Our clinics fit below-knee amputees, and a passive foot leaves many of them stumbling on ramps and stairs. We want a powered ankle-foot prosthesis: one closed unit that hangs under the wearer's socket and sets the foot's angle at each step.

1. Wearers weigh up to 80 kg. Structure to ISO 10328: 2,065 N proof and 3,098 N ultimate load, on heel and forefoot.
2. A step puts up to 112 N m on the ankle. The ankle must give way under it smoothly, not lock or collapse.
3. The ankle moves at least 20 degrees toe up and toe down. In swing it brings the foot back by 10 degrees within 0.3 s. Powered push-off is not required.
4. With a flat battery, the wearer must be able to stand with full weight on the toe.
5. It runs 12 hours on a charge; reckon on 3.5 W average for the drive.
6. Rain, showers and puddles: IP67.
7. The socket carries the usual receiver with four M8 set screws, for a four-sided head 16.5 mm across and 11 mm high on a spherical seat. The foot fits a size 25 cosmetic cover.
8. At most 280 mm from floor to top of head, 2.2 kg complete, and 100 mm wide by 130 mm deep at the calf.
9. It senses for itself when the leg is loaded; nothing is strapped to the socket.
10. Charging by 5.5 mm barrel plug, service data by USB-C, both reached without tools.
11. The drive lasts 3 million steps. Our workshop must be able to change the battery without cutting the covers.
12. We need 200 a year. It is a premium product, so function comes before cost.
13. We are a small machine shop with some printing and moulding. We cannot lay up composites, and we cannot print soft materials.

The designer's answer:

**What the ankle has to bear**

The brief asks for three different things from one joint. In swing it moves a light foot quickly. In stance it yields against 112 N m. With a dead battery it holds a person: 80 kg on the tip of the toe, 159 mm ahead of the ankle, is 785 N x 0.159 m = 125 N m.

I first consider gears on the ankle axis. A last wheel of 24 mm pitch radius would carry 112 / 0.024 = 4.7 kN on a tooth or two, and a small motor would still need a ratio of several hundred, which means about four planetary stages across a narrow ankle. A ball screw pulling on a lever shares its load over many balls and gives most of the ratio in one step, so I take that.

The lever is 34 mm long, and its pin lies behind the ankle. A toe load then pulls on the screw, and only the smaller heel load pushes. The wide part of the calf is also at the back, where the motor wants to be. A lever 10 mm longer would ease the force, but it would put the bracket's cheeks out through the back of the boot.

The effective lever is 33.7 mm with the foot level, 32.5 at 10 degrees toe up and 29.5 at 25. A step therefore loads the screw with 112 / 0.0325 = 3.45 kN.

**One line from motor to foot**

The motor could stand beside the screw and drive it by a belt. That fits in the 130 mm, but with the brake on the motor's shaft a belt would then lie between it and the wearer. I put everything in line instead: screw, thrust bearings, a 5.8:1 planetary gearbox, brake and motor. The whole drive swings about 3 degrees on two pins at mid calf. Its top is at 212 mm, under the deck that carries the socket adapter.

With a 2 mm lead the whole ratio is 5.8 x 2π x 33.7 / 2 = 614. The motor gives 83 mN m continuously. At 0.9 efficiency in each stage that makes 1.22 kN on the screw, or 36 N m at the worst lever. Swing needs only a few newton metres. At 4,600 r/min the nut runs at 26 mm/s, which is 44 degrees a second.

A self-locking screw would hold the wearer for nothing, but it could not yield in stance. The ball screw can be driven back, and the motor brakes it by shorting its own windings. Standing on the motor would take 125 / 614 = 0.20 N m, friction aside, more than twice its continuous torque. So a spring-applied brake of 0.3 N m closes whenever the wearer rests or the power fails. It holds 184 N m with the foot level and 161 at 25 degrees toe up.

Above that the brake slips, and the foot bracket lands on the frame. A rubber pad at each stop gives 1 mm first. Slipping also limits the screw's load to about 6.75 kN (0.3 x 5.8 x 2π / 0.002, over 0.81 for friction). The nut bears 14 kN, and the bearing 2.6 / 0.33 = 7.9 kN of thrust.

Between the stops the nut travels 28.6 mm. With its 22 mm body that sweeps 50.6 mm, so I order 52 mm of thread.

**Frame, pins and foot**

The frame is one piece of milled 7075-T6. A 3 mm web parts the battery in front from the drive behind, and two 4.5 mm rails stand 44 mm apart round the 43 mm motor. At 200 a year no casting tool pays, and milling puts both pairs of bush seats in line in one holding.

All pivots are hardened 420 stainless pins in bought PTFE-lined bushes. The pins are pressed, so only the linings slide. The eye's bush carries 3,450 / (12 x 15) = 19 MPa and each drive pivot 1,725 / (12 x 7) = 21 MPa, where about 22 is borne.

The ankle shaft goes in through a 15 mm bush on the left, and its right end runs in one of 14 mm. A step puts 3.45 + 0.70 = 4.15 kN on the two. If it comes on one half of the split toe, 17 mm beside the middle, one bush takes 2.49 kN. That is 2,490 / (14 x 9) = 20 MPa; a 12 mm bush would bear 23.

We cannot lay up carbon, so the keel and heel leaves are bought as a stock size 25 split-toe foot, with the thicknesses ordered: the keel is 8.5 mm under the bracket, 5.7 round the forefoot bolts and 4.7 at the toe. What push-off there is comes from these leaves.

**Feeling the load**

A button load cell of 1.1 kN sits under the adapter. It is weaker than the proof load, so the adapter stands on the tips of four stiff arms and only about an eighth of the load reaches the cell. With 400 N of preload from a small wedge, the proof load makes 400 + 2,065 / 8 = 660 N. A magnet in the ankle shaft's end gives the angle, and inertial units sit on foot and shank.

**Keeping water out of something that bends**

The calf is two hard shells with a soft band between them, and a rubber boot with folds closes the ankle. The shells' lower edge is a V of 26.5 degrees, which leaves room for 25 degrees of rocking.

The top of the front shell is a ring that closes in both above and below, so no straight core could leave a mould. Both shells and the cap are sintered in nylon and painted. The band is injected TPU; boot, button and port flap are pressed in moulds.

The cap squeezes a 3 mm foam gasket by 1 mm, and its collar squeezes an O-ring on the adapter's dome by 0.4 mm. One flap covers both ports, and each half folds back by hand.

**Wires, assembly and service**

The motor's leads pass through the web and hang in a loop, because the drive swings. The foot's ribbon runs down beside the battery and flexes inside the boot.

The drive hangs in the frame first. Then the foot bracket goes in, with the ankle shaft pressed from one side and the lower pin from the other. Battery and boards follow, then top plate and adapter. Shells, band and boot are bonded into one sleeve that slides up from below. The cap goes on next, and the carbon leaves come last.

To change the battery, the port flap, cap, heel leaf, foot screws and four lug screws come out, and the sleeve is drawn down with the foot plate. The cradle that holds the battery then unscrews from the frame. No seam is cut.

**Check against the brief**

- ISO 10328: not met yet, and to be tested. I estimate 810 MPa in the keel at the ultimate load on the ball, and 830 in the heel leaf at that on the heel, where the laminate breaks at about 900. The proof load on the very tip, 32 mm ahead of the ball, would break the keel. It must be ordered thicker until it bears that, and the toe gets stiffer. The front foot screw has to be checked with it: that load prises it with 17 kN on the ball, so with 17 x 159 / 127 = 21 or more on the tip, and it yields at 22. The frame behind the drive pivots sees about 300 MPa in a step; a slipping brake nearly doubles the screw's load, and could take it past its yield of 503 there. It needs more metal, for 300 x 6.75 / 3.45 = 587 MPa, and the room round the drive has to be checked. The nut sleeve's floor is 2.5 mm thick over the eye's bush. At 1.5 mm the proof load on the heel would bring it close to yield. Bending stress falls with the square of the thickness, so the ultimate load brings it to 3,098 / 2,065 x (1.5 / 2.5)² = 0.54 of that. The screw's end comes within 0.4 mm of this floor at full toe down, which is to be checked on the first drive.
- 112 N m in stance: to be tested. I estimate 119 N m of motor braking at 10 degrees, and 112 at 20, with nothing to spare. At 25 the shorter lever leaves 119 x 29.5 / 32.5 = 108, but there the stop bears the load. The tests must show that the motor catches each step by 20; if it does not, a stronger one is needed.
- Range: met, 25 degrees each way. Return by 10 degrees: 0.23 s at full speed; the run-up is to be tested.
- Standing without power: met, 161 N m at the worst angle against 125.
- 12 hours: met, even for walking without a pause. The drive takes 3.5 W, the lifted brake 1.4 W and the boards 0.7 W (3.3 V x 0.2 A), and the pack of 3.5 Ah cells gives 75.6 Wh / 5.6 W = 13.5 h. Cells of 2.0 Ah, which are no smaller, would give 43.2 / 5.6 = 7.7 h. The price is a charge of about 4 hours at 1 A. Once the pack has aged below 89% of its capacity, such a day no longer fits in, and the pack must be changed. A mixed day is to be tested.
- IP67: to be tested.
- Receiver: the head has the right size, and all four flanks lean, so that every screw draws it down on its seat; upright sides would only be clamped. It still needs a trial fit. The neck is 13.4 mm square. If it bore the ultimate load on the ball, 136 mm ahead, without help from the dome, it would see 3,098 N x 0.136 m = 421 N m on a section modulus of 360 mm³, or 1,170 MPa. At 48 HRC the steel yields at about 1,300.
- Size 25 cover: the stock leaves suit it; how its opening sits round the boot is to be tested.
- Height: met, 251 mm. Calf: met, about 87 x 115 mm.
- Mass: I allowed 1.75 kg, and the pieces add up to about 1.98. As drawn, the brief's 2.2 is met; my allowance is not. The parts that must still grow may add no more than 0.22 kg, and the sum has to be done again with them.
- Load sensing: met for telling stance from swing, as full weight adds 785 / 8 = 98 N on the cell. A moment on heel or toe shifts the reading, so it is no scale.
- Ports: met. A fingernail opens the flap; the 5.5 mm plug passes a 6.8 mm hole, and a USB-C plug's grip of up to 12.35 x 6.5 mm passes one of 12.9 x 7.
- 3 million steps: not shown yet. The screw's rated life, if the mean load is the 2.2 kN that I estimate, is (6 / 2.2)³ = 20 million turns at 5.8 a step, or 3.5 million steps. At 2.3 kN barely 3 million are left, so the mean load has to be worked out from measured steps. The frame sees about 300 MPa in each step, but 7075-T6 endures 159 reversed, or about 250 pulsing from zero, and less at a notch; its added metal must bring it below that too. The gearbox, the drive pivots' bushes, at 21 MPa and on stairs 22, and the smaller ankle bush, at 20 MPa under a side load, are to be tested.
- Battery change: met.
- Cost: not costed, nor are our machine hours for 200 a year worked out. The sintered shells are the item I would watch.

**What could still drop the wearer**

The model that follows does not yet have the thicker keel and frame. Both must be in it before the tests and the release. If one of them fails, the wearer falls.

design.py (build123d, millimetres) builds the pieces and their assembly, and ends with product, the parts list, where each made piece names the folder of its shop programs. Its other words: bodies: what moves as one, the first standing still; joins: how the copies of a body hold; joints: a tree, each at 0 in the pose drawn; stops: copies that meet at the end of a range; loops: pins that close a linkage; couples: gears, screws, belts and cables; cables: drawn only; order: each copy with the way it comes from, and how far; show: about six seconds of the product at work; slings: cloth or cord fast to two bodies; bends: pressed aside as the other moves; limbs: a latch, tab or flap that bends as part of its piece; carries: the load of its use; yearly: how many are made in a year; spec: the ratings, loads, sizes and flows of such a product; drives: what moves each axis; unit: two parts of one bought reducer or screw; tolerances: datums, sizes and fits that matter, by piece. Part 1 of 3:

FILE: design.py
"""Powered ankle-foot prosthesis: a motor-driven ball screw rocks the shank over a split spring foot."""
import functools
import math
from bisect import bisect

from build123d import *


# ---- Linkage. The toe points to -y. C is the ankle, B the lower pin, A the drive's pivot.
ANKLE_Y, ANKLE_Z = -9, 54  # under the point of the shell's V-shaped edge
TRAVEL = 25  # toe up and toe down
FOOT_SLOPE = 12  # the foot plate rises toward the heel; foot sizes (u, w) run along and square to it, from C
LEVER = (32, -11.5)  # B from C
SOLE = Plane((0, ANKLE_Y, ANKLE_Z), (1, 0, 0), (0, -math.sin(math.radians(FOOT_SLOPE)), math.cos(math.radians(FOOT_SLOPE))))
_, DRIVE_Y, PIN_Z = SOLE.from_local_coords((0, *LEVER))
LEAD, REDUCTION = 2, 5.8  # ball screw and gearbox
PLAY, PRESS, GLUE, LEAD_IN = 0.03, 0.03, 0.05, 0.4  # a pin in its bush, a pressed pin, a glue line, the chamfer at each seat
SUNK = {3: 6.8, 5: 11.2, 8: 18.1}  # countersinks for ISO 10642

# ---- Calf. Rows: z, y of the shin, half width, half width and y of the rear corner, y of the back.
CALF = [(58, -35, 29, 27, 26, 43), (71, -39.5, 34, 30.5, 27, 43.5), (86, -44.5, 36.5, 32.5, 28, 44), (104, -47, 38, 33.5, 28.5, 45),
        (127, -49.5, 38.5, 34, 30, 46), (147, -51, 39.3, 34.5, 32, 47.5), (158, -51, 39.7, 34.5, 34.5, 49), (167, -51, 40.2, 34.5, 39, 53.5),
        (176, -51, 41, 35, 42, 60), (188, -51, 42, 35.5, 42, 61), (204, -51, 42.5, 36, 42, 61.5), (214, -51, 42.5, 36, 41.5, 60.5),
        (222, -50.5, 42.5, 35, 40, 57.5), (231, -50, 41.5, 33, 37, 52)]
WALL, SEAM, LAP, LAP_T, LAP_END, BOND = 2.2, 0.4, 4, 1.1, 85, 0.15  # the band laps under both shells, in a bed of sealant
# The band's three lines, from the back over the side to the shin: girth (0 at the shin, 100 at the back) and z of its front edge, crease and rear edge.
BAND = [(100, 210.5, 100, 208, 100, 204), (79, 209.5, 78, 206.5, 78, 201.5), (61.5, 206, 62, 203.5, 62.5, 195), (51, 201, 51.5, 197, 52.5, 186.5),
        (40, 194.5, 40.5, 187, 42, 176), (29.5, 190, 32, 180.5, 35, 169.5), (24, 188.5, 25, 177.5, 31, 165.5), (14.5, 179, 19, 168.5, 29, 162),
        (14.5, 167.5, 17.5, 160.5, 28.5, 154.5), (14.5, 145, 17.5, 143.5, 29, 140.5), (15, 125, 17.5, 128, 29, 127.5), (17.5, 117, 19.5, 121.5, 30, 121.5),
        (25, 110, 28, 113.5, 33, 117.5), (34, 98, 36, 101.5, 39, 108), (39.5, 88, 41.5, 94, 45.5, 99.5), (42, 82, 44.5, 83, 53, 86),
        (38, 73.5, 39, 71, 44, 65), (34, 71.5, 33.5, 69, 32.5, 62), (27.5, 79, 27, 77, 26.5, 72), (17, 85, 17, 83.5, 16.5, 77), (0, 86.5, 0, 85, 0, 79)]
BAND_RISE, BAND_THICK = (0.2, 0.9, -0.3), WALL + BOND + LAP_T  # the three lines above the calf; depth below it
SCARF = (40, 95, 0.022)  # before this girth and above this z the rear seam leans, so that it runs along the pull of the mould
DOTS = [(19.5, 158.5, 6), (22, 161.5, 7), (24.5, 158.5, 6), (27.3, 161.5, 7)]  # columns of grip dots: girth, first z, count
DOT_PITCH, DOT_R, DOT_SUNK = 5.5, 0.8, 0.3
ARCHES = [(26, 157), (22, 147), (18, 137), (14, 127), (10, 115)]  # grooves up the back: half width, top
GROOVE_W, GROOVE_DEEP = 1.5, 0.7
TRIM_LINE, TRIM_W, TRIM_DEEP, GIRTH_MM = [(100, 3.8), (17.5, 3.8, 3), (17.5, 25, 9), (0, 25)], 0.7, 0.4, 1.55  # the seam under the rim and round the ports: girth and drop
HEM_Z, HEM_SLOPE, HEM_SEAT = 62, 26.5, 5  # the V-shaped lower edge, and the height of the boot's seat in it
RIM_Z, RIM_SLOPE = 217.3, 10.5  # the sloping top edge
RIM = Plane((0, 0, RIM_Z), (1, 0, 0), (0, -math.sin(math.radians(RIM_SLOPE)), math.cos(math.radians(RIM_SLOPE))))
LIP, LEDGE, LEDGE_DROP, LEDGE_T, GASKET_T = 1.2, 4.4, 2.2, 1.6, 3  # the cap's seat; its soft foam gasket is squeezed by 1, a third, where the faces stray 0.8 at the very most
# Shells, band and boot are one sealed sleeve on the foot plate. With cap and flap off, and the foot screws and the four of its lugs out, it is tipped forward past
# the sockets and drawn down; no seam is cut, and the pyramid stays on.
LUGS, LUG_D, LUG_H, BOSS_Z, BOSS_FOOT = [(30.3, 11.5), (30.3, 19)], 7, 6, 198, (172, 180)  # the rear pair's screws reach down to the rear shell's bosses
PEGS, PEG_D, PEG_PLAY, PEG_Z, PEG_GRIP, SLEEVE_TIP = [(10, -41)], 5, 0.3, 107, 5, 1.5  # the cradle's pegs steady its lower end

# ---- Cap, button and ports
CAP_Z, CAP_TOP, CAP_CROWN, CAP_SINK, CAP_T = 233, (-33, 35.5, 29, 33, 48), 0.5, 0.2, 2.6
CAP_SCREWS, CAP_BORE, PLUG_D, PLUG_T = [(-27.5, 0), (27.5, 0), (0, 36)], 5.8, 7, 2
PRY_AT, PRY = (0, 49.5, 228.6), (8, 1.4)  # a notch just over the rim at the back, to lever the cap off
COLLAR_D, COLLAR_H, COLLAR_LEAD = 46, 4.5, 0.8  # round the dome; it is bored after sintering, and centres the cap
# Two hooks draw the cap's front down on its gasket, under ribs of the shell. Each bends 1.1% going in, and lets go at about 20 N
HOOK_GIRTH, HOOK_Z, HOOK_W, HOOK_T, HOOK_PLAY, HOOK_BARB, HOOK_LEAD, HOOK_BACK = 16, 197, 8, 1.5, 0.3, 0.8, 2.5, 30
SQUEEZE = 0.3  # what a rubber plug or skirt is larger than its place, each side
KEY_LEAN = 32
KEY = Plane((0, -41.6, 220.2), (1, 0, 0), (0, -math.cos(math.radians(KEY_LEAN)), math.sin(math.radians(KEY_LEAN))))
DISH, RING, RING_W, RING_R, RING_SUNK = 20, 16.4, 1.1, 4.5, 1
KEY_SEAT, KEY_FLANGE, KEY_BOARD, KEY_SCREW = 3.5, 19, 8.5, 12.5  # depths and widths behind the cap's face
FLAP_Y, FLAP_W, FLAP_Z, FLAP_T, FLAP_R, FLAP_EDGE = -53, 35.6, 194.3, 1.8, 5, 0.6
PORT_Z, DC_X, USB_X, DC_HOLE, TETHER = 199, -8.5, 8.5, 6.8, (-1, 198, 3)
USB_HOLE, USB_HOLE_R = (12.9, 7), 1  # passes the largest overmould of a USB Type-C plug, 12.35 x 6.5
STEM_D, STEM_L, BARB_D, BARB_L = 3.4, 6, 4.2, 2.5  # the flap's plugs are out 1.5 before the barb meets the wall
TAIL_D, TAIL_L = 2.2, 10  # it passes the hole freely, and draws the barb through from inside before the cap goes on
FLAP_ROOT = 2.2  # from the tether to each fold, which leaves room for a charger plug 10 across

# ---- Pyramid: the standard male prosthetic adapter, for a receiver with four M8 set screws
HEAD, HEAD_H, HEAD_R, FLANK, ROOT_R, HEAD_EDGE = 16.5, 11, 3, 8, 1.5, 0.4
DOME_D, DOME_H, DOME_R = 41, 7, 24
# It stands on the deck by the tips of four arms, which give 5 um a kN: an eighth of the load goes through the cell, and overload goes past it.
FLANGE_T, FLANGE_BOLT, EAR_R, CROTCH_R, WAIST_D, UNDERCUT, FREE_D, FREE_DEEP, FREE_RAMP = 4.5, 19, 7, 12, 25, 4, 45, 0.3, 1.5
HOLLOW_D, HOLLOW_H, EAR_PLAY = 9, 4.5, 0.2
SEAL_D, SEAL_Z, SEAL_W, SEAL_CORD, SEAL_BORE = 39, 230.5, 2, 1.5, 41.2  # groove for O-ring 39 x 1.5, squeezed by 0.4, 27%, in silicone grease
CELL_D, CELL_H, CELL_SEAT, CELL_SUNK, CELL_WAY = 12.7, 3.8, 12.8, 3.6, 2.5  # it lies button down in the pyramid; a groove lets its lead out
CELL_Y = 3  # it lies on the neutral line of pyramid and deck, where a moment on heel or toe hardly opens or shuts the gap
# A self-locking wedge under the button takes up 0.15 either way, and is screwed in until the cell reads 400 N. The controller zeroes it in each swing.
WEDGE, WEDGE_RISE, WEDGE_SLOT, WEDGE_SCREW = (6, 10, 4.5), 1 / 20, (6.2, 20, 2), 20

# ---- Boot
BOOT_HALF, BOOT_HIP, BOOT_CORNER, BOOT_WALL = 29.3, 27, 26, 1.7
COLLAR_Y, COLLAR_Z, COLLAR_FOOT = (-39.3, 41), (85, 94), (77, 86)  # front and rear
RIB_Y, RIB_Z, RIB_PITCH, RIB_DEEP, RIBS = -43.3, 60.2, 4.55, 2, 8
FOLD_Y, FOLD_Z, FOLD_PITCH, FOLD_DEEP, FOLDS, FOLD_LAND = 41.7, 81.5, 4, 2.6, 10, 0.6
CORE_FILL, CORE_LAND = 0.5, 1.1  # inside, the folds' grooves are shallower and their ridges wider, for flanks of an even 1 mm
BOOT_LIP, REBATE, REBATE_W = 1.5, 1.2, 3.5  # its hem is squeezed under the foot bracket

# ---- Foot: the two carbon leaves of a stock low-profile foot, size 25. Outlines list corners as (a, b, radius).
# The laminate has 60 GPa, breaks at about 900 MPa, and endures 540. Ball and heel each bear 2,065 N proof and 3,098 N ultimate load.
PLATE_W, KNEE_U, KNEE_R, TOE_U, FORE_SLOPE, PLATE_END = -24, -65, 300, -166, 5, 45
TOE_T, BOLT_T, PLATE_T = 4.7, 5.7, 8.5  # the plate's thickness at the toe, round the forefoot bolts and under the bracket
TOE_DROP, PLY_DROP, PLY_R = (-126, -106), (-75, -40), 150  # where it changes, on the underside
HEEL_T = (3.5, 3.5, 5, 5.6, 4, 4)  # the heel spring's at its nose, at both ends of the rear change, and at arch, strike and end
PLATE_PLAN = [(14, TOE_U, 26), (31.5, -144, 50), (35.2, -108, 200), (31.8, -45, 300), (30.3, PLATE_END, 24)]
SLOT_W, TOE_SLOT, HEEL_SLOT = 3, 131, 140  # the heel's slot runs on past the arch, and ends where it hardly bends
HEEL_FRONT, HEEL_ARCH, ARCH_R = -101, -1.5, 80  # along the foot plate
HEEL_STRIKE, STRIKE_R, HEEL_END = 44, 50, 62  # along the floor
HEEL_PLAN = [(34.2, -102, 4), (31.8, -48, 300), (30.3, HEEL_END, 22)]
TOE_BOLT_X, TOE_BOLT_U, WASHER_D, WASHER_T = 16, -86.5, 20, 1.5
NUT_BARREL, NUT_LENGTH, NUT_FLATS, NUT_HEAD = 8.4, 7, 13, 2.5  # its hexagon stands free under the heel spring, for a socket
BOLT_HOLE, NUT_HOLE = 8.4, 8.5

# ---- Foot bracket
BASE_PLAN, BASE_T = [(25.5, -32, 15), (25.5, 26, 16), (9, 40.5, 10)], 4  # what lies on the boot's hem
TAIL_PLAN = [(28, -60), (28, 22.6), (10, 36, 10)]  # seen from above, the cheeks' backs keep 0.5 inside the boot
BRACKET_W, HUB_R, NOSE_U, CREST, CREST_LEAD, LEAD_END, SADDLE_R = 20, 12, -24, 22, 0.6, 5, 5.5
CLEVIS_W, CLEVIS_U, CLEVIS_R, CHEEKS_W, CHEEK_R, CHEEK_BACK, FLARE_U, FLARE_R = 15.4, 19.5, 3.5, 26.4, 9.5, 10.5, (14.5, 19.5), 7.5
# The foot screws are A4-80, drawn up to 15 kN. The toe prises the front one with 8 kN in a step and 17 at the proof load; it yields at 22.
FOOT_BOLTS, FOOT_BOLT_D, FOOT_THREAD, NOSE_HOLE = (-13, 13), 8, 16, (-15.5, -1.5, 8)
FOOT_SEAL, GLAND = 9, (12.5, 1.15)  # an O-ring 9 x 1.5 round each foot screw, squeezed by 23%
RIDGE_R, PAD, PAD_T, PAD_POCKET, PAD_SUNK, PAD_AT = 20, (16, 6), 4, (18, 8), 3, (-12, 10)  # the pads give by a quarter, and then the bracket lands on the frame's roof
# A step loads the drive with 3.5 kN: 19 MPa on the eye's bush and 21 on the pivots'. All pins are pressed, so that only the bushes' linings slide.
SHAFT_D, SHAFT_HEAD, PIN_D, PIN_TIP, RELIEF = 14, 15, 12, 10, (0.2, 1.1)
SHAFT_SEAT, PIN_SEAT = {-1: SHAFT_HEAD + 2, 1: SHAFT_D + 2}, PIN_D + 2  # the bushes' seats are H7; the ankle's left one is the larger
BUSH_FLANGE, END_PLAY = 1, 0.05  # on each side of the bracket and of the pivot housing

# ---- Drive, from the nut up
SCREW_D, SCREW_L, JOURNAL_D, JOURNAL_L, LOCKNUT = 14, 52, 10, 21.5, (16, 5)  # the nut's body stays on the thread at both stops
OUTPUT_D, OUTPUT_L, HEX_FLATS, HEX_DEEP = 6, 7, 5, 5  # the gearbox's shaft plugs into the screw's end, where a key holds the screw against its locknut
NUT_D, NUT_L, NOSE_D, NOSE_L, NOSE_Z = 23, 22, 20, 7.5, 88.5
SLEEVE_D, SLEEVE_MOUTH, SLEEVE_BORE, SLEEVE_FLOOR, MOUTH_CONE = 17.5, 23.5, 14.5, 9.5, (15, 11)  # the floor is 2.5 thick over the eye's bush
VENT = (8, 4)  # a slot through each flat of the eye, where the sleeve's bore would leave a skin
EYE_W, EYE_R, EYE_H, EYE_BLANK, EYE_CONE = 15, 9.5, 10, 24.5, 2  # 75 mm2 of steel beside the bush: 46 MPa in a step
BEARING_Z, BEARING_D, BEARING_W, RING_D, SHOULDER_D, SHOULDER_T = 126, 26, 8, (15.5, 21.5), 23.6, 2.5  # at full toe down the nut enters the shoulder
PIVOT_Z = BEARING_Z + BEARING_W
HOUSING_DEEP, HOUSING_R, BARREL_BOLTS, STEP, TRUNNION_D, TRUNNION_L, PULLER = 31, 6.5, 33, 2, 11.5, 6.2, (5, 7)
TRUNNION_PRESS = 0.045  # the pivot pins are short and overhung, and sit tighter than the others
CLEVIS_FLOOR, NOSE_BORE = LEVER[1] - EYE_R - 0.5, NOSE_L + 2
NIP = 0.3  # the gearbox mount stands clear of the housing, so that its screws clamp the outer rings
HOUSING_Z, HOUSING_H, TRUNNION_H = BEARING_Z - SHOULDER_T, SHOULDER_T + 2 * BEARING_W + STEP - NIP, SHOULDER_T + BEARING_W
MOUNT_Z, MOUNT_T, MOUNT_TOP, MOUNT_SLOT, MOUNT_BORE, MOUNT_DEEP, MOUNT_R = HOUSING_Z + HOUSING_H + NIP, 6, 4, 7, (20.5, 3.5), 34, 9
GEARBOX_D, GEARBOX_L, GEARBOX_PILOT, GEARBOX_BOLTS, MOTOR_D, MOTOR_L, MOTOR_SHAFT = 32, 26.5, 19, 26, 43, 21.3, 4
BRAKE_D, BRAKE_L, DISC_D, DISC_T, DISC_Z = 39, 14, 31, 1.5, 10.5
GEARBOX_Z = MOUNT_Z + MOUNT_T
BRAKE_Z = GEARBOX_Z + GEARBOX_L
MOTOR_Z = BRAKE_Z + BRAKE_L

# ---- Shank frame
DECK_Z, DECK_T, DECK_HALF, TOP_T = 221, 7.5, 25, 3
FRAME_HALF, RAIL_T, LEG_HALF, FORK_HALF, WEB_Y, WEB_T = 26.5, 4.5, 19.05, BRACKET_W / 2 + BUSH_FLANGE + END_PLAY, -3.5, 3
ROOF_Z, WAIST_Z = ANKLE_Z + HUB_R, (80, 103)
UNDER_DECK, INNER_HALF = DECK_Z - DECK_T, FRAME_HALF - RAIL_T
SEAT_T, SEAT_Z = 6, [PIVOT_Z + up for up in (-17, -13, 13, 17)]  # the rails are thicker round the pivots
SEAT_BACK, SEAT_BEVEL = 36, 3.5  # behind the pivots their outer edges are bevelled, clear of the rear shell
SEAT_HALF = FRAME_HALF - SEAT_T
ARM_HALF = SEAT_HALF - BUSH_FLANGE - END_PLAY
FRAME_SIDE = [(-DECK_HALF, DECK_Z), (-DECK_HALF, UNDER_DECK), (WEB_Y, 201, 8), (WEB_Y, 108, 20), (-31, 74, 3), (-31, ROOF_Z, 2), (ANKLE_Y - HUB_R, 63, 8),
              (ANKLE_Y - HUB_R, ANKLE_Z - HUB_R, 11.9), (ANKLE_Y + HUB_R, ANKLE_Z - HUB_R, 11.9), (ANKLE_Y + HUB_R, 62, 8), (7, ROOF_Z, 3), (7, 78, 12),
              (40, PIVOT_Z, 20), (21, PIVOT_Z + 25, 20), (21, 200, 20), (DECK_HALF, UNDER_DECK), (DECK_HALF, DECK_Z)]
FRAME_FRONT = [(LEG_HALF, ANKLE_Z - HUB_R - 1), (LEG_HALF, WAIST_Z[0], 20), (FRAME_HALF, WAIST_Z[1], 20), (FRAME_HALF, DECK_Z + 1)]
CHANNEL = [(LEG_HALF - RAIL_T, 74, 5.5), (LEG_HALF - RAIL_T, WAIST_Z[0] + 1, 6), (INNER_HALF, WAIST_Z[1] + 1, 16),
           *[(x, z, 8) for x, z in zip((INNER_HALF, SEAT_HALF, SEAT_HALF, INNER_HALF), SEAT_Z)], (INNER_HALF, UNDER_DECK, 5.5)]
DRIVE_ROOM = [*CHANNEL[:-1], (INNER_HALF, UNDER_DECK, 4)]  # behind the web its upper corners are tighter, clear of the motor's rotor
FORK = [(FORK_HALF, ANKLE_Z - HUB_R - 6), (FORK_HALF, ROOF_Z, 0.5)]
WINDOWS = [[(12, 84, 5.5), (15, 112, 5.5)], [(15, 120, 5.5), (15, 146, 5.5)], [(15, 154, 5.5), (15, 174, 5.5)], [(15, 186, 5.5), (15, 206, 5.5)]]
RAIL_POCKETS, POCKET_DEEP = [[(1, 146, 3.5), (20, 146, 3.5), (16, 156, 3.5), (16, 182, 3.5), (1, 182, 3.5)], [(1, 198, 3.5), (16, 198, 3.5), (18, 209, 3.5), (-5, 209, 3.5)]], 2.5
CRADLE_SCREWS, SENSOR_SCREW, SENSOR_THREAD = [(1, 111), (1, 190)], 10, 5.5
TOP_PLAN = [(32, -8.5, 3), (35, 10, 10), (33.9, 22, 4), (25, 32, 6), (5, 41, 8)]
TOP_SCREWS, TOP_THREAD, DOWELS = [(-19.5, 0), (19.5, 0), (0, 20)], 6, [(-23, -5), (23, -5)]
DOWEL_HOLE = 3.15  # in the top plate, which slips over both dowels
DECK_WINDOWS, DECK_WINDOW_D = [(10, -10)], 10
WEDGE_Z = DECK_Z + CELL_SUNK - CELL_H - WEDGE[2]
WEDGE_AXIS = Location((0, -DECK_HALF, WEDGE_Z + 2), (90, 0, 0))

# ---- Battery and boards
PACK, PACK_Z, PACK_PAD, CRADLE_T, CRADLE_PLAY = (55.8, 37.2, 69), 116, 1.5, 1.7, 0.3
PACK_Y = WEB_Y - 1.1 - PACK[1] / 2
BOARD_Z, BOARD_T, SMALL_T, PCB_HOLE = 190.9, 1.6, 1, 2.4
BOARD_PLAN, BOARD_SCREWS = [(21, -47.5, 2), (31, -38, 2), (31, -7, 2)], [(-26, -11), (26, -11), (-22.5, -37), (22.5, -37)]
KEY_PCB, ANGLE_PCB, FOOT_PCB = (31, 20), (25, 22), (13, 30)
SENSOR_GAP, MAGNET_D, MAGNET_T, CUP_D, CUP_L = 2.8, 6, 2.5, 8, 4
FOOT_PCB_X, FOOT_PCB_SCREW, INSULATOR_T, ANGLE_PCB_UP = -18, 11.5, 0.5, 3
POWER, HALL, SIGNAL = (13.5, 6.5, 2), (10, 4.3, 2.9), (6, 4.3, 2.9)  # sockets: width, depth, height
WIRE_D, LEAD_D, RIBBON_D, POLES = 1.4, 1.2, 0.8, (-1.5, -0.5, 0.5, 1.5)
WALL_X, CLIP_GAP, CLIP_T = PACK[0] / 2 + CRADLE_PLAY + CRADLE_T, RIBBON_D + 0.4, 1.2
SIDE_CLIP, FLOOR_CLIP = (WALL_X + CLIP_GAP / 2, -24, PACK_Z + 6), (-13, -24, 106)  # where ribbons are held on the cradle
PLUG_OUT, DC_BACK, USB_Y, USB_SHELL = 2.5, -34.6, -44.6, (8.9, 7.4, 3.2)
USB_LEGS, USB_LEG, USB_TAILS = [(4.3, 2.6), (4.3, -1.2)], (0.6, 1.4), 4.4  # the raised receptacle's four legs, their slots, and its row of tails
DC_W, DC_H, DC_FRONT, BOARD_ROOM = 9, 11, 13.7, 0.7  # the DC socket's face and how far it lies before its terminal; room to the shell
# Sockets on the boards: x, y and the turn of their mouth from -y
SOCKETS = {"battery": (-24, -24, -90), "motor": (24, -24, 90), "hall": (-10, -29.3, 0), "cell": (3.5, -33.5, 0), "button": (14, -34, 0),
           "angle": (27.5, -19.5, 90), "foot": (27.5, -28.5, 90), "on key": (0, -6, 90), "on angle": (0, 10.5, 180), "on foot": (-3.8, 3.5, 90)}


# ======== Outlines and surfaces
UP, DOWN = (Align.CENTER, Align.CENTER, Align.MIN), (Align.CENTER, Align.CENTER, Align.MAX)


def rounded(corners, plane=Plane.XY):
    """A face through corners (a, b), or (a, b, radius) where they are rounded."""
    points, ends = [Vector(*c[:2]) for c in corners], []
    for k, (corner, at) in enumerate(zip(corners, points)):
        back, on = (points[k - 1] - at).normalized(), (points[(k + 1) % len(points)] - at).normalized()
        radius, half = sum(corner[2:]), math.radians(back.get_angle(on)) / 2
        crown = at + (back + on).normalized() * radius * (1 / math.sin(half) - 1) if radius else at
        ends.append((at + back * radius / math.tan(half), crown, at + on * radius / math.tan(half)))
    edges = []
    for (start, crown, end), following in zip(ends, ends[1:] + ends[:1]):
        edges += [Edge.make_three_point_arc(start, crown, end)] if start != end else []
        edges += [Edge.make_line(end, following[0])] if (following[0] - end).length > 1e-6 else []
    face = Face(Wire(edges))
    return plane * (face if face.normal_at().Z > 0 else -face)


def both_sides(right):
    """The corners of a symmetric outline, from those of its right half."""
    return right + [(-a, *rest) for a, *rest in right[::-1]]


def square(side, radius, plane):
    return rounded(both_sides([(side / 2, -side / 2, radius), (side / 2, side / 2, radius)]), plane)


def across(y):
    """The plane across the leg at y, with x and z as its axes; it faces the toe."""
    return Plane.XZ.offset(-y)


def blend(points, at):
    """A point of the cubic B-spline with these control points."""
    k = min(int(at), len(points) - 4)
    t = at - k
    weights = ((1 - t) ** 3, 3 * t**3 - 6 * t * t + 4, -3 * t**3 + 3 * t * t + 3 * t + 1, t**3)
    return [sum(w * v for w, v in zip(weights, column)) / 6 for column in zip(*points[k:k + 4])]


def calf_row(z):
    """The calf's row at any height, on curves that never overshoot the given rows."""
    k = min(max(bisect([row[0] for row in CALF], z) - 1, 0), len(CALF) - 2)
    before, a, b, after = CALF[max(k - 1, 0)], CALF[k], CALF[k + 1], CALF[min(k + 2, len(CALF) - 1)]
    step = b[0] - a[0]
    t = (z - a[0]) / step

    def rate(p, q, r, i):
        s = [(v[i] - u[i]) / (v[0] - u[0]) for u, v in ((p, q), (q, r)) if u is not v]
        return 2 * s[0] * s[-1] / (s[0] + s[-1]) if s[0] * s[-1] > 0 else 0
    return [a[i] + t * t * (3 - 2 * t) * (b[i] - a[i]) + step * t * (1 - t) * ((1 - t) * rate(before, a, b, i) - t * rate(a, b, after, i)) for i in range(1, 6)]


def plan(girth, row, out=0.0):
    """A point of a level section, moved outward by out. Girth runs from 0 at the shin to 100 at the back, and on to 200."""
    front, half, hip, corner, rear = row
    right = [(0, front), (0.36 * half, front), (0.76 * half, front + 2.5), (0.98 * half, front + 16), (half, front + 38),
             (0.8 * half + 0.2 * hip + 0.5, (front + corner) / 2 + 16), (hip + 1.5, corner - 8), (hip - 2, corner + 3),
             (0.6 * hip, 0.3 * corner + 0.7 * rear), (0.26 * hip, rear), (0, rear)]
    net = [(-right[1][0], front), *right, (-right[-2][0], rear)]

    def at(g):
        x, y = blend(net, (100 - abs(100 - g % 200)) / 10)
        return Vector(x if g % 200 <= 100 else -x, y)
    return at(girth) + (at(girth + 0.1) - at(girth - 0.1)).normalized().cross(Vector(0, 0, 1)) * out


def skin(girth, z, out=0.0):
    """A point of the calf, or of the surface that lies out mm outside it."""
    point = plan(girth, calf_row(z))
    normal = plan(girth, calf_row(z), 1) - point
    lean = (plan(girth, calf_row(z + 3)) - plan(girth, calf_row(z - 3))).dot(normal) / 6
    return point + normal * out * math.hypot(1, lean) + Vector(0, 0, z)


GIRTHS = [(50 + 2.5 * k) % 200 for k in range(80)]


def ring(points):
    return Wire([Edge.make_spline(points, periodic=True, parameters=list(range(len(points) + 1)))])


@functools.cache
def calf(out=0.0):
    """The right half of the calf as a solid."""
    sections = []
    for z in range(58, 231, 4):
        points = [skin(2.5 * k, z, out) for k in range(41)]
        ways = [Vector((points[1] - points[0]).length, 0, 0), Vector(-(points[-1] - points[-2]).length, 0, 0)]
        sections.append(Wire([Edge.make_spline(points, ways, parameters=list(range(41)), scale=False), Edge.make_line(points[-1], points[0])]))
    return Solid.make_loft(sections)


def rim_z(girth, out=0.0):
    z = RIM_Z
    for _ in range(4):
        z = RIM_Z + plan(girth, calf_row(z), out).Y * math.tan(math.radians(RIM_SLOPE))
    return z


@functools.cache
def rim_points(out, drop):
    """The shell's top edge, moved outward and lowered."""
    points = [plan(girth, calf_row(rim_z(girth, out)), out) for girth in GIRTHS]
    return [point + Vector(0, 0, RIM_Z + point.Y * math.tan(math.radians(RIM_SLOPE))) - RIM.z_dir * drop for point in points]


def rim_face(out, drop):
    return Face(ring(rim_points(out, drop)))


@functools.cache
def band_lines():
    """Girth and z of the band's front edge, crease and rear edge, at close steps along it."""
    def beyond(row, middle):
        return [v if i % 2 else 2 * middle - v for i, v in enumerate(row)]
    rows = [blend([beyond(BAND[1], 100), *BAND, beyond(BAND[-2], 0)], k / 4) for k in range(4 * len(BAND) - 3)]
    return [[Vector(*row[i:i + 2]) for row in rows] for i in (0, 2, 4)]


def along_band(*sides):
    """A solid that follows the right half of the band. Each of its sides runs from one line to the next; a line is a list of (girth, z, out)."""
    faces = []
    for start, end in zip(sides, sides[1:] + sides[:1]):
        level = all(abs(a.X - b.X) + abs(a.Y - b.Y) < 1e-6 for a, b in zip(start, end))
        rails = [[skin(*(a + (b - a) * f)) for a, b in zip(start, end)] for f in ((0, 1) if level else (0, 1 / 3, 2 / 3, 1))]
        faces += Shell.make_loft([Wire([Edge.make_spline(rail, parameters=list(range(len(rail))))]) for rail in rails]).faces()
    ends = Wire.combine([e for face in faces for e in face.edges() if abs((e @ 0.5).X) < 0.01], tol=1e-4)
    return Solid(Shell(faces + [Face(end) for end in ends])).fix()


def lifted(line, out):
    return [place + Vector(0, 0, out) for place in line]


def scarfed(line):
    girth, z, rate = SCARF
    return [place + Vector(rate * max(girth - place.X, 0) * (place.Y > z) * place.Z, 0) for place in line]


def band_room():
    """What the band and its two seams take out of the shell."""
    front, _, rear = band_lines()
    return along_band(lifted(front, 3), scarfed(lifted(rear, 3)), scarfed(lifted(rear, -7)), lifted(front, -7))


def under_hem(lift=0.0):
    """All that lies under the V-shaped lower edge."""
    rise = 80 * math.tan(math.radians(HEM_SLOPE))
    corners = [(ANKLE_Y - 80, HEM_Z + lift + rise), (ANKLE_Y, HEM_Z + lift), (ANKLE_Y + 80, HEM_Z + lift + rise), (ANKLE_Y + 80, 40), (ANKLE_Y - 80, 40)]
    return Solid.extrude(rounded(corners, Plane.YZ.offset(-60)), (120, 0, 0))


def above_rim(drop=0.0):
    return Solid.extrude(square(200, 1, RIM.offset(-drop)), RIM.z_dir * 50)


def boot_ring(front, rear, out=0.0, corner=BOOT_CORNER):
    """A section of the boot, sloping from (y, z) in front to (y, z) behind. Moved outward by out, it keeps both heights."""
    row, slope = (front[0], BOOT_HALF, BOOT_HIP, corner, rear[0]), (rear[1] - front[1]) / (rear[0] - front[0] + 2 * out)
    points = [plan(girth, row, out) for girth in GIRTHS[::2]]
    return ring([p + Vector(0, 0, front[1] + (p.Y - front[0] + out) * slope) for p in points])


def collar_seat():
    """The room of the boot's collar, with its glue line."""
    return Solid.extrude(Face(boot_ring((COLLAR_Y[0], 50), (COLLAR_Y[1], 50), 0.1)), (0, 0, 50))


def flap_outline(grow, y):
    return rounded(both_sides([(FLAP_W / 2 + grow, FLAP_Z - grow, FLAP_R + grow), (FLAP_W / 2 + grow, RIM_Z)]), across(y))


@functools.cache
def shell_halves():
    """Right halves of the front and the rear shell: the hollow calf, parted by the band."""
    with BuildPart() as room:
        add(calf(-WALL))
        add(above_rim(LEDGE_DROP + LEDGE_T), mode=Mode.SUBTRACT)
        add(under_hem(HEM_SEAT), mode=Mode.SUBTRACT)
    with BuildPart() as shell:
        add(calf())
        loft([flap_outline(1.4, FLAP_Y), flap_outline(2.6, FLAP_Y + 1.3), flap_outline(7.5, FLAP_Y + 4.4)], ruled=True)  # pad round the ports
        split(bisect_by=Plane.YZ)
        add(above_rim(), mode=Mode.SUBTRACT)
        add(under_hem(), mode=Mode.SUBTRACT)
        add(room.part, mode=Mode.SUBTRACT)
        add(band_room(), mode=Mode.SUBTRACT)
    front, rear = shell.solids().sort_by(SortBy.VOLUME)[-2:].sort_by(Axis.Y)
    return front, rear


# ======== Covers. The shells' leather grain is left to their textured paint
def trim_groove():
    """A vee that lies in the right half of the seam under the rim."""
    with BuildLine(mode=Mode.PRIVATE) as unrolled:
        FilletPolyline([(girth * GIRTH_MM, drop) for girth, drop, *_ in TRIM_LINE], radius=[corner[2] for corner in TRIM_LINE[1:-1]])
    line, sides = unrolled.wire(), []
    for wide, out in ((0, -TRIM_DEEP), (TRIM_W, TRIM_DEEP), (-TRIM_W, TRIM_DEEP)):
        places = [line @ (k / 120) + (line % (k / 120)).cross(Vector(0, 0, wide)) for k in range(121)]
        sides.append([Vector(place.X / GIRTH_MM, rim_z(place.X / GIRTH_MM) - place.Y, out) for place in places])
    return along_band(*sides)


def hook_plane():
    """Upright through the right hook: from the ledge's edge at the height of the catch, x runs outward and y up."""
    edge, outer = (plan(HOOK_GIRTH, calf_row(rim_z(HOOK_GIRTH)), out) for out in (-LEDGE, 0))
    return Plane(edge + Vector(0, 0, HOOK_Z), outer - edge, (outer - edge).cross(Vector(0, 0, 1)))


def on_catch(out):
    """A point of the sloping face on which a hook bears."""
    return out, -out * math.tan(math.radians(HOOK_BACK))


def make_front_shell():
    (lug_x, front_y), (_, rear_y) = LUGS
    middle = (front_y + rear_y) / 2
    foot = RIM_Z + front_y * math.tan(math.radians(RIM_SLOPE)) - LEDGE_DROP - 0.8 - LUG_H
    with BuildPart() as arms:  # from the wall to the lugs and to the pegs' eyes
        with Locations((lug_x, middle, foot)):
            Box(20, rear_y - front_y + LUG_D - 2, LUG_H, align=(Align.MIN, Align.CENTER, Align.MIN))
        with BuildSketch(Plane.XY.offset(PEG_Z)), Locations(*PEGS):
            with Locations((0, -PEG_D)):
                SlotCenterToCenter(2 * PEG_D, PEG_D + 4, rotation=90)
            Circle(PEG_D / 2 + PEG_PLAY, mode=Mode.SUBTRACT)
        extrude(amount=PEG_GRIP)
        add(calf(-WALL / 3), mode=Mode.INTERSECT)
    with BuildPart() as shell:
        add(shell_halves()[0])
        add(trim_groove(), mode=Mode.SUBTRACT)
        extrude(rim_face(-LIP, LEDGE_DROP), 5, RIM.z_dir, mode=Mode.SUBTRACT)  # seat of gasket and cap
        extrude(rim_face(-LEDGE, 0), 2 * LEDGE_DROP + LEDGE_T, (0, 0, -1), mode=Mode.SUBTRACT)
        add(arms.part)
        deep, high = LEDGE - WALL / 2, rim_z(HOOK_GIRTH) - LEDGE_DROP - LEDGE_T / 4 - HOOK_Z
        extrude(rounded([on_catch(-HOOK_PLAY), on_catch(deep), (deep, high), (-HOOK_PLAY, high)], hook_plane()), HOOK_W / 2 + 0.5, both=True)  # rib for a hook of the cap
        with BuildSketch(Plane.XY.offset(DECK_Z)), Locations((lug_x, middle)):
            SlotCenterToCenter(rear_y - front_y, LUG_D, rotation=90)
        extrude(amount=foot - 0.5 - DECK_Z)
        with Locations((*LUGS[0], DECK_Z)):
            Hole(2, 5.5)  # for a heat-set insert M3
        with Locations((*LUGS[1], DECK_Z)):
            Cylinder(LUG_D / 2, DECK_Z - BOSS_Z, align=DOWN)
            Hole(1.7, DECK_Z - BOSS_Z)
        mirror(about=Plane.YZ)
        extrude(flap_outline(0.2, FLAP_Y + FLAP_T), 4, mode=Mode.SUBTRACT)
        with BuildSketch(across(FLAP_Y)):
            with Locations((DC_X, PORT_Z)):
                Circle(DC_HOLE / 2)
            with Locations((USB_X, PORT_Z)):
                RectangleRounded(*USB_HOLE, USB_HOLE_R)
            with Locations(TETHER[:2]):
                Circle(TETHER[2] / 2)
        extrude(amount=-5.5, mode=Mode.SUBTRACT)
        # reliefs, so that the shell never bears on the main board or its DC socket
        corner_x, corner_y, _ = BOARD_PLAN[0]
        with Locations((0, corner_y - BOARD_ROOM, BOARD_Z + BOARD_T / 2)):
            Box(2 * corner_x + 2, 4, BOARD_T + 2 * BOARD_ROOM, align=(Align.CENTER, Align.MIN, Align.CENTER), mode=Mode.SUBTRACT)
        with Locations((DC_X, DC_BACK - DC_FRONT - BOARD_ROOM, BOARD_Z)):
            Box(DC_W + 2 * BOARD_ROOM, 5, BOARD_T + DC_H + 2 * BOARD_ROOM, align=(Align.CENTER, Align.MIN, Align.MIN), mode=Mode.SUBTRACT)
    return shell.part


def on_back(x, z, out):
    """The point of the calf's back that lies behind (x, z)."""
    low, high = 60, 140
    for _ in range(24):
        girth = (low + high) / 2
        low, high = (girth, high) if plan(girth, calf_row(z)).X > x else (low, girth)
    return skin(girth, z, out)


def groove(half, top):
    """A vee that lies in the right half of an arch."""
    edges = []
    for wide, out in ((0, -GROOVE_DEEP), (GROOVE_W, GROOVE_DEEP), (-GROOVE_W, GROOVE_DEEP)):
        places = [((half + wide) * math.sin(t), top - half + (half + wide) * math.cos(t)) for t in (math.radians(15 * k) for k in range(-1, 6))]
        places += [(half + wide, top - half - 5 * k) for k in range(int(top - half - HEM_Z) // 5)]
        edges.append([on_back(x, z, out) for x, z in places])
    rails = [Wire([Edge.make_spline(edge, parameters=list(range(len(edge))))]) for edge in edges]
    flanks = [Shell.make_loft([rails[k - 1], rails[k]]).face() for k in range(3)]
    return Solid(Shell(flanks + [Face(Wire.make_polygon([edge[end] for edge in edges])) for end in (0, -1)])).fix()


def make_rear_shell():
    low, high = BOSS_FOOT
    with BuildPart() as boss:  # it stands on the wall below the band, and rises behind it
        with Locations((*LUGS[1], low)):
            Box(20, LUG_D - 1, high - low, align=(Align.MIN, Align.CENTER, Align.MIN))
        add(calf(-WALL / 3), mode=Mode.INTERSECT)
        with Locations((*LUGS[1], BOSS_Z)):
            Cylinder(LUG_D / 2, BOSS_Z - low, align=DOWN)
            Hole(2, 5.5)  # for a heat-set insert M3
    with BuildPart() as shell:
        add([shell_halves()[1], boss.part])
        add([groove(*arch) for arch in ARCHES], mode=Mode.SUBTRACT)
        add(collar_seat(), mode=Mode.SUBTRACT)
        with Locations((0, 4, 82)):  # blunts the tip between band and hem
            Box(100, 70, 30, align=(Align.CENTER, Align.MAX, Align.MAX), mode=Mode.SUBTRACT)
        mirror(about=Plane.YZ)
    return shell.part


def make_band():
    def inside(line):  # thicker where it seats the boot
        return [place - Vector(0, 0, BAND_THICK + 1.45 * (1 + math.tanh((82 - place.Y) / 5))) for place in line]
    front, crease, rear = band_lines()
    steps = [(b - a) / (skin(*b) - skin(*a)).length for a, b in zip(front, rear)]  # a millimetre across it
    front, rear = [a + step * SEAM for a, step in zip(front, steps)], [b - step * SEAM for b, step in zip(rear, steps)]
    front_lap = [a - step * LAP for a, step in zip(front, steps)]
    rear_lap = [b + step * (SEAM + LAP * (1 + math.tanh((b.Y - LAP_END) / 4))) / 2 for b, step in zip(rear, steps)]  # runs out above the hem
    left, right, under = BAND[9][2], BAND[9][4], -WALL - BOND
    with BuildPart() as band:
        add(along_band(lifted(front, BAND_RISE[0]), lifted(crease, BAND_RISE[1]), scarfed(lifted(rear, BAND_RISE[2])), scarfed(lifted(rear, under)),
                       scarfed(lifted(rear_lap, under)), scarfed(inside(rear_lap)), inside(front_lap), lifted(front_lap, under), lifted(front, under)))
        add(collar_seat(), mode=Mode.SUBTRACT)
        with Locations(*[skin(girth, top - k * DOT_PITCH, BAND_RISE[1] + (BAND_RISE[2] - BAND_RISE[1]) * (girth - left) / (right - left) - DOT_SUNK)
                         for girth, top, count in DOTS for k in range(count)]):
            Sphere(DOT_R)
        mirror(about=Plane.YZ)
    return band.part


def cap_body(base_out, base_drop, top_out, top_z):
    base = rim_points(base_out, base_drop)
    top = [plan(girth, CAP_TOP, top_out) + Vector(0, 0, top_z) for girth in GIRTHS]
    crown = [plan(girth, CAP_TOP, CAP_CROWN) - plan(girth, CAP_TOP) for girth in GIRTHS]
    return Solid.make_loft([ring(base), ring([(a + b) / 2 + c for a, b, c in zip(base, top, crown)]), ring(top)])

def make_cap():
    face, tip = -2 * HOOK_PLAY, on_catch(HOOK_BARB - HOOK_PLAY)
    with BuildPart() as hook:
        extrude(rounded([(face - HOOK_T, CAP_Z - HOOK_Z), (face - HOOK_T, -HOOK_LEAD), (face, -HOOK_LEAD), tip, on_catch(face), (face, CAP_Z - HOOK_Z)], hook_plane()), HOOK_W / 2, both=True)
        add(above_rim(CAP_SINK - 0.5) - cap_body(-LIP - 1.2, CAP_SINK, -1, CAP_Z), mode=Mode.SUBTRACT)
        mirror(about=Plane.YZ)
    with BuildPart() as cap:
        add(cap_body(-LIP - 0.2, CAP_SINK, 0, CAP_Z))
        add(cap_body(-LIP - 2.7, CAP_SINK + 0.5, -1.3, CAP_Z - CAP_T), mode=Mode.SUBTRACT)
        with BuildSketch(Plane.XY.offset(DECK_Z)):  # clear of the top plate
            add(rounded(both_sides(TOP_PLAN)))
            offset(amount=0.4)
        extrude(amount=TOP_T + 0.4, mode=Mode.SUBTRACT)
        extrude(square(KEY_FLANGE + 2, RING_R, KEY.offset(-KEY_SEAT)), KEY_SEAT - 1.2)  # seat of the light ring
        with Locations(KEY.offset(-KEY_BOARD)), Locations(*key_screws()):
            Cylinder(2.6, KEY_BOARD - 1.5, align=UP)
            Cylinder(0.9, 6.3, align=UP, mode=Mode.SUBTRACT)
        loft([square(DISH + 1.6, RING_R + 2.4, KEY.offset(0.5)), square(RING + 0.3, RING_R + 0.15, KEY.offset(-RING_SUNK))], mode=Mode.SUBTRACT)
        extrude(square(RING + 0.3, RING_R + 0.15, KEY.offset(-RING_SUNK)), -KEY_SEAT, mode=Mode.SUBTRACT)
        with Locations(*[(x, y, DECK_Z + TOP_T) for x, y in CAP_SCREWS]):
            Cylinder(5, CAP_Z - DECK_Z - TOP_T - 1, align=UP)
        with Locations(*[(x, y, CAP_Z) for x, y in CAP_SCREWS]):
            CounterBoreHole(1.7, 3.1, CAP_BORE, 9)
            Hole(PLUG_D / 2, PLUG_T + 0.1)
        with Locations(PRY_AT):
            with Locations((0, -1, 0.5)):
                Box(PRY[0] + 4, 4, PRY[1] + 3.4)
            Box(PRY[0], 6, PRY[1], align=(Align.CENTER, Align.MIN, Align.CENTER), mode=Mode.SUBTRACT)
        add(hook.part)
        with Locations(flipped(0, 0, CAP_Z - COLLAR_H)):
            Cylinder(COLLAR_D / 2, COLLAR_H - 1, align=DOWN)
            CounterSinkHole(SEAL_BORE / 2, SEAL_BORE / 2 + COLLAR_LEAD, COLLAR_H, 90)
    return cap.part


def plate_z(y):
    """Height of the foot plate's top under the boot."""
    return ANKLE_Z + PLATE_W / math.cos(math.radians(FOOT_SLOPE)) + (y - ANKLE_Y) * math.tan(math.radians(FOOT_SLOPE))


def boot_body(out=0.0, floor=0.0, above=0.0, fill=0.0, root_land=FOLD_LAND):
    """The boot as a solid: a plain collar, then ribs in front and folds behind, which fade out at the sides."""
    rings = [boot_ring((COLLAR_Y[0], COLLAR_Z[0] + above), (COLLAR_Y[1], COLLAR_Z[1] + above), out), boot_ring(*zip(COLLAR_Y, COLLAR_FOOT), out)]
    for k in range(2 * FOLDS):
        z, root = RIB_Z + (FOLDS - RIBS - k / 2) * RIB_PITCH, k % 2
        flare = min((COLLAR_FOOT[0] - z) / (COLLAR_FOOT[0] - RIB_Z), 1)
        y = COLLAR_Y[0] + (RIB_Y - COLLAR_Y[0]) * flare + RIB_DEEP * root * (z < RIB_Z)
        deep, land = (FOLD_DEEP, root_land) if root else (fill, FOLD_LAND)
        for up in (0.5, -0.5):
            rings.append(boot_ring((y, z + up * FOLD_LAND), (FOLD_Y - deep, FOLD_Z - k / 2 * FOLD_PITCH + up * land), out, BOOT_CORNER - root))
    front, rear = RIB_Y + RIB_DEEP, FOLD_Y - FOLD_DEEP
    rings.append(boot_ring((front, plate_z(front - out) + floor), (rear, plate_z(rear + out) + floor), out, BOOT_CORNER - 1))
    return Solid.make_loft(rings, ruled=True)


def base_outline(inset, plane):
    with BuildSketch() as outline:
        add(rounded(both_sides(BASE_PLAN)))
        offset(amount=-inset)
    return plane * outline.face()


def boot_core(below=1.0):
    """The room inside the boot, with the opening in its hem."""
    room = boot_body(-BOOT_WALL, BOOT_LIP, 1, CORE_FILL, CORE_LAND)
    return room + Solid.extrude(base_outline(REBATE_W - 0.2, SOLE.offset(PLATE_W - below)), SOLE.z_dir * (below + 2))


def make_boot():
    with BuildPart() as boot:
        add(boot_body())
        add(boot_core(), mode=Mode.SUBTRACT)
    return boot.part


def make_cap_gasket():
    with BuildPart() as gasket:
        extrude(RIM.to_local_coords(rim_face(-LIP - 0.2, 0)), GASKET_T, (0, 0, 1))
        extrude(RIM.to_local_coords(rim_face(-LEDGE, 0)), GASKET_T, (0, 0, 1), mode=Mode.SUBTRACT)
    return gasket.part


def make_screw_plug():
    with BuildPart() as plug:
        Cylinder(PLUG_D / 2 + SQUEEZE + 0.1, PLUG_T, align=DOWN)
    return plug.part


def make_light_ring():
    with BuildPart() as light:
        extrude(square(RING, RING_R, Plane.XY.offset(-KEY_SEAT)), KEY_SEAT - RING_SUNK)
        extrude(square(KEY_FLANGE, RING_R, Plane.XY.offset(-KEY_SEAT)), -1)
        extrude(square(RING - 2 * RING_W, RING_R - RING_W, Plane.XY), -KEY_BOARD, mode=Mode.SUBTRACT)
    return light.part


def make_button():
    """A translucent silicone key with a grey face, on a membrane; its skirt is squeezed on the button board, and its pip stands 0.25 over the switch."""
    side, under = RING - 2 * RING_W - 0.3, -KEY_SEAT - 1
    with BuildPart() as key:
        extrude(square(KEY_FLANGE, RING_R, Plane.XY.offset(under)), -(KEY_BOARD + under + 2 * SQUEEZE))
        extrude(square(KEY_FLANGE - 2.6, RING_R - 1.3, Plane.XY.offset(under - 0.7)), -KEY_BOARD, mode=Mode.SUBTRACT)
        extrude(square(side, RING_R - RING_W - 0.15, Plane.XY.offset(under)), -under - RING_SUNK + 0.2)
        fillet(key.edges().group_by(Axis.Z)[-1], 0.5)
        with Locations((0, 0, under)):
            Cylinder(1.75, KEY_BOARD + under - 1.75, align=DOWN)
    return key.part


def make_port_flap():
    back = FLAP_Y + FLAP_T
    with BuildPart() as flap:
        extrude(flap_outline(0, back), FLAP_T)
        fillet(flap.edges().group_by(Axis.Y)[0], FLAP_EDGE)
        add(above_rim(0.1), mode=Mode.SUBTRACT)
        with Locations((0, back, RIM_Z + back * math.tan(math.radians(RIM_SLOPE)))):  # nick for a fingernail
            Box(11, 1.6, 2.4, mode=Mode.SUBTRACT)
        with BuildSketch(across(back)):  # plugs that seal the two ports
            with Locations((DC_X, PORT_Z)):
                Circle(DC_HOLE / 2 + SQUEEZE)
                Circle(DC_HOLE / 2 - 1.2, mode=Mode.SUBTRACT)
            with Locations((USB_X, PORT_Z)):
                RectangleRounded(USB_HOLE[0] + 2 * SQUEEZE, USB_HOLE[1] + 2 * SQUEEZE, USB_HOLE_R + SQUEEZE)
                RectangleRounded(USB_HOLE[0] - 2.4, USB_HOLE[1] - 2.4, USB_HOLE_R, mode=Mode.SUBTRACT)
        extrude(amount=-2.2)
        with Locations(across(back)), Locations(TETHER[:2]):  # the tether seals its own hole, behind a barb
            Cylinder(STEM_D / 2, STEM_L, align=DOWN)
            with Locations((0, 0, -STEM_L)):
                Cone(TAIL_D / 2, BARB_D / 2, BARB_L, align=DOWN)
            with Locations((0, 0, -STEM_L - BARB_L)):
                Cone(TAIL_D / 2 - 0.2, TAIL_D / 2, TAIL_L, align=DOWN)
    return flap.part


# ======== Foot. Both leaves are bought from a maker of carbon feet, who lays them up, trims and drills them
def beside(line, by):
    """The line that runs by mm to the left of this one; their bends have the same centres."""
    points = [Vector(*corner[:2]) for corner in line]
    lefts = [Vector(0, 0, 1).cross(b - a).normalized() for a, b in zip(points, points[1:])]
    corners = []
    for corner, point, before, after in zip(line, points, lefts[:1] + lefts, lefts + lefts[-1:]):
        moved = point + (before + after) * (by / (1 + before.dot(after)))
        corners.append((moved.X, moved.Y, *[radius - by * math.copysign(1, before.cross(after).Z) for radius in corner[2:]]))
    return corners


def on_forefoot(x, u):
    """A place on the top of the foot plate's sloping part, with z square to it."""
    return Location((x, u, PLATE_W + (KNEE_U - u) * math.tan(math.radians(FORE_SLOPE))), (-FORE_SLOPE, 0, 0))


def toe_bolt(side):
    return on_forefoot(side * TOE_BOLT_X, TOE_BOLT_U)


def plate_line():
    """The foot plate's top from the side, as (u, w), from toe to heel."""
    return [(TOE_U - 1, on_forefoot(0, TOE_U - 1).position.Z), (KNEE_U, PLATE_W, KNEE_R), (PLATE_END + 1, PLATE_W)]


def plate_sole():
    """Its underside: plies are added ahead of the forefoot bolts, and again between them and the bracket."""
    stations = zip((TOE_U - 1, *TOE_DROP, PLY_DROP[0]), (TOE_T, TOE_T, BOLT_T, BOLT_T))
    toe, *bends = [tuple((on_forefoot(0, u) * Pos(0, 0, -thickness)).position)[1:] for u, thickness in stations]
    return [toe, *[(*bend, PLY_R) for bend in bends], (PLY_DROP[1], PLATE_W - PLATE_T, PLY_R), (PLATE_END + 1, PLATE_W - PLATE_T)]


def heel_nose():
    """The front end of the heel spring's top, with z square to it."""
    return Plane(SOLE.location * on_forefoot(0, HEEL_FRONT) * Pos(0, 0, -BOLT_T))


def heel_line():
    """The heel spring's top from the side, as (y, z): it lies under the foot plate as far as the arch, and then drops to the floor."""
    nose, under = heel_nose().origin, [*plate_sole()[-3:-1], (HEEL_ARCH, PLATE_W - PLATE_T, ARCH_R)]
    bends = [(*tuple(SOLE.from_local_coords((0, u, w)))[1:], radius) for u, w, radius in under]
    return [(nose.Y, nose.Z), *bends, (HEEL_STRIKE, HEEL_T[-1], STRIKE_R), (HEEL_END + 1, HEEL_T[-1])]


def heel_sole():
    """Its underside: the thickness follows the bending moment."""
    return [beside(heel_line(), -thickness)[k] for k, thickness in enumerate(HEEL_T)]


def plate_plan():
    """The plane of the foot plate's outline, at its mean slope."""
    return Plane(Location((0, 0, PLATE_W), (-FORE_SLOPE / 2, 0, 0)))


def slot(length, plane):
    return rounded(both_sides([(SLOT_W / 2, -5), (SLOT_W / 2, length, SLOT_W / 2 - 0.01)]), plane)


def make_foot_plate():
    toe = Plane(on_forefoot(0, TOE_U))
    with BuildPart() as plate:
        extrude(rounded(plate_line() + plate_sole()[::-1], Plane.YZ), 40, both=True)
        extrude(rounded(both_sides(PLATE_PLAN), plate_plan()), 20, both=True, mode=Mode.INTERSECT)
        extrude(slot(TOE_SLOT, toe), 15, both=True, mode=Mode.SUBTRACT)
        with Locations(*[toe_bolt(side) for side in (-1, 1)]):  # the nuts' barrels dowel the two springs together
            Hole(NUT_HOLE / 2)
        with Locations(*[flipped(0, u, PLATE_W - PLATE_T) for u in FOOT_BOLTS]):
            CounterSinkHole(BOLT_HOLE / 2, SUNK[FOOT_BOLT_D] / 2, PLATE_T, 90)
    return plate.part


def make_heel_spring():
    with BuildPart() as heel:
        extrude(rounded(heel_line() + heel_sole()[::-1], Plane.YZ), 40, both=True)
        extrude(rounded(both_sides(HEEL_PLAN)), 40, both=True, mode=Mode.INTERSECT)
        extrude(slot(HEEL_SLOT, heel_nose()), 40, both=True, mode=Mode.SUBTRACT)
        with Locations(*[SOLE.location * toe_bolt(side) for side in (-1, 1)]):
            Hole(NUT_HOLE / 2)
    return heel.part


# ======== Pyramid
def dome_centre():
    return CAP_Z - math.sqrt(DOME_R**2 - DOME_D**2 / 4)


def flange_bolts():
    return GridLocations(2 * FLANGE_BOLT, 2 * FLANGE_BOLT, 2, 2)


def flange_outline(plane=Plane.XY, grow=0.0):
    with BuildSketch() as outline:
        for turn in (45, -45):
            SlotCenterToCenter(2 * FLANGE_BOLT * math.sqrt(2), 2 * (EAR_R + grow), rotation=turn)
        fillet(outline.vertices().filter_by(lambda v: math.hypot(v.X, v.Y) < 2 * EAR_R), CROTCH_R - grow)
    return plane * outline.face()


def head_outline(up):
    """The head's section so far above the dome: all four flanks lean, so that each set screw draws it down."""
    half = HEAD / 2 - (HEAD_H - up) * math.tan(math.radians(FLANK))
    return both_sides([(half, -half, HEAD_R), (half, half, HEAD_R)])


def make_pyramid():
    flange, neck = DECK_Z + FLANGE_T, CAP_Z + DOME_H
    waist, cove = WAIST_D / 2, UNDERCUT / 2
    with BuildPart() as pyramid:
        with Locations((0, 0, dome_centre())):
            Sphere(DOME_R)
        with Locations((0, 0, CAP_Z)):
            Box(60, 60, DOME_H, align=UP, mode=Mode.INTERSECT)
        loft([rounded(head_outline(up), Plane.XY.offset(neck + up)) for up in (0, HEAD_H)])
        fillet(pyramid.edges().filter_by(lambda e: abs((e @ 0.5).Z - neck) < 0.01 and math.hypot((e @ 0.5).X, (e @ 0.5).Y) < waist), ROOT_R)
        chamfer(pyramid.edges().group_by(Axis.Z)[-1], HEAD_EDGE)
        revolve(shaft_profile([(0, DECK_Z), (waist + cove, DECK_Z), (waist + cove, flange), (waist, flange, cove), (waist, flange + UNDERCUT, cove),
                               (DOME_D / 2, flange + UNDERCUT), (DOME_D / 2, CAP_Z), (0, CAP_Z)]))
        with BuildSketch(Plane.XY.offset(SEAL_Z)):
            Circle(DOME_D)
            Circle(SEAL_D / 2, mode=Mode.SUBTRACT)
        extrude(amount=SEAL_W, mode=Mode.SUBTRACT)
        extrude(flange_outline(Plane.XY.offset(DECK_Z)), FLANGE_T)
        with Locations(flipped(0, 0, DECK_Z)):
            Cone(FREE_D / 2 - FREE_RAMP, FREE_D / 2, FREE_DEEP, align=DOWN, mode=Mode.SUBTRACT)
        with Locations(flipped(0, CELL_Y, DECK_Z)):
            CounterBoreHole(HOLLOW_D / 2, CELL_SEAT / 2, CELL_SUNK, HOLLOW_H)  # the cell bears on its rim
        with BuildSketch(across(0)), Locations((0, DECK_Z)):
            SlotOverall(2 * CELL_WAY, CELL_WAY, rotation=90)
        extrude(amount=FREE_D / 2, mode=Mode.SUBTRACT)
        with Locations((0, 0, flange)), flange_bolts():
            CounterSinkHole(2.75, SUNK[5] / 2, FLANGE_T, 90)
    return pyramid.part


def wedge_side():
    """The wedge as (y, z); its thick end is in front."""
    _, long, high = WEDGE
    return [(-long / 2, 0), (long / 2, 0), (long / 2, high - WEDGE_RISE * long / 2), (-long / 2, high + WEDGE_RISE * long / 2)]


def make_cell_wedge():
    with BuildPart() as wedge:
        extrude(rounded(wedge_side(), Plane.YZ), WEDGE[0] / 2, both=True)
    return wedge.part


def wedge_slot():
    wide, long, radius = WEDGE_SLOT
    return rounded(both_sides([(wide / 2, CELL_Y - long / 2, radius), (wide / 2, CELL_Y + long / 2, radius)]), Plane.XY.offset(WEDGE_Z))


# ======== Frame and ankle
def sideways(side, x, y, z):
    """A place on the right (1) or left (-1), with z pointing outward."""
    return Location((side * x, y, z), (0, 90 * side, 0))


def flipped(x, y, z):
    return Location((x, y, z), (180, 0, 0))


def shaft_profile(points):
    """The half section of a round piece, as (radius, z), ready to revolve about z."""
    return rounded(points, Plane.XZ)
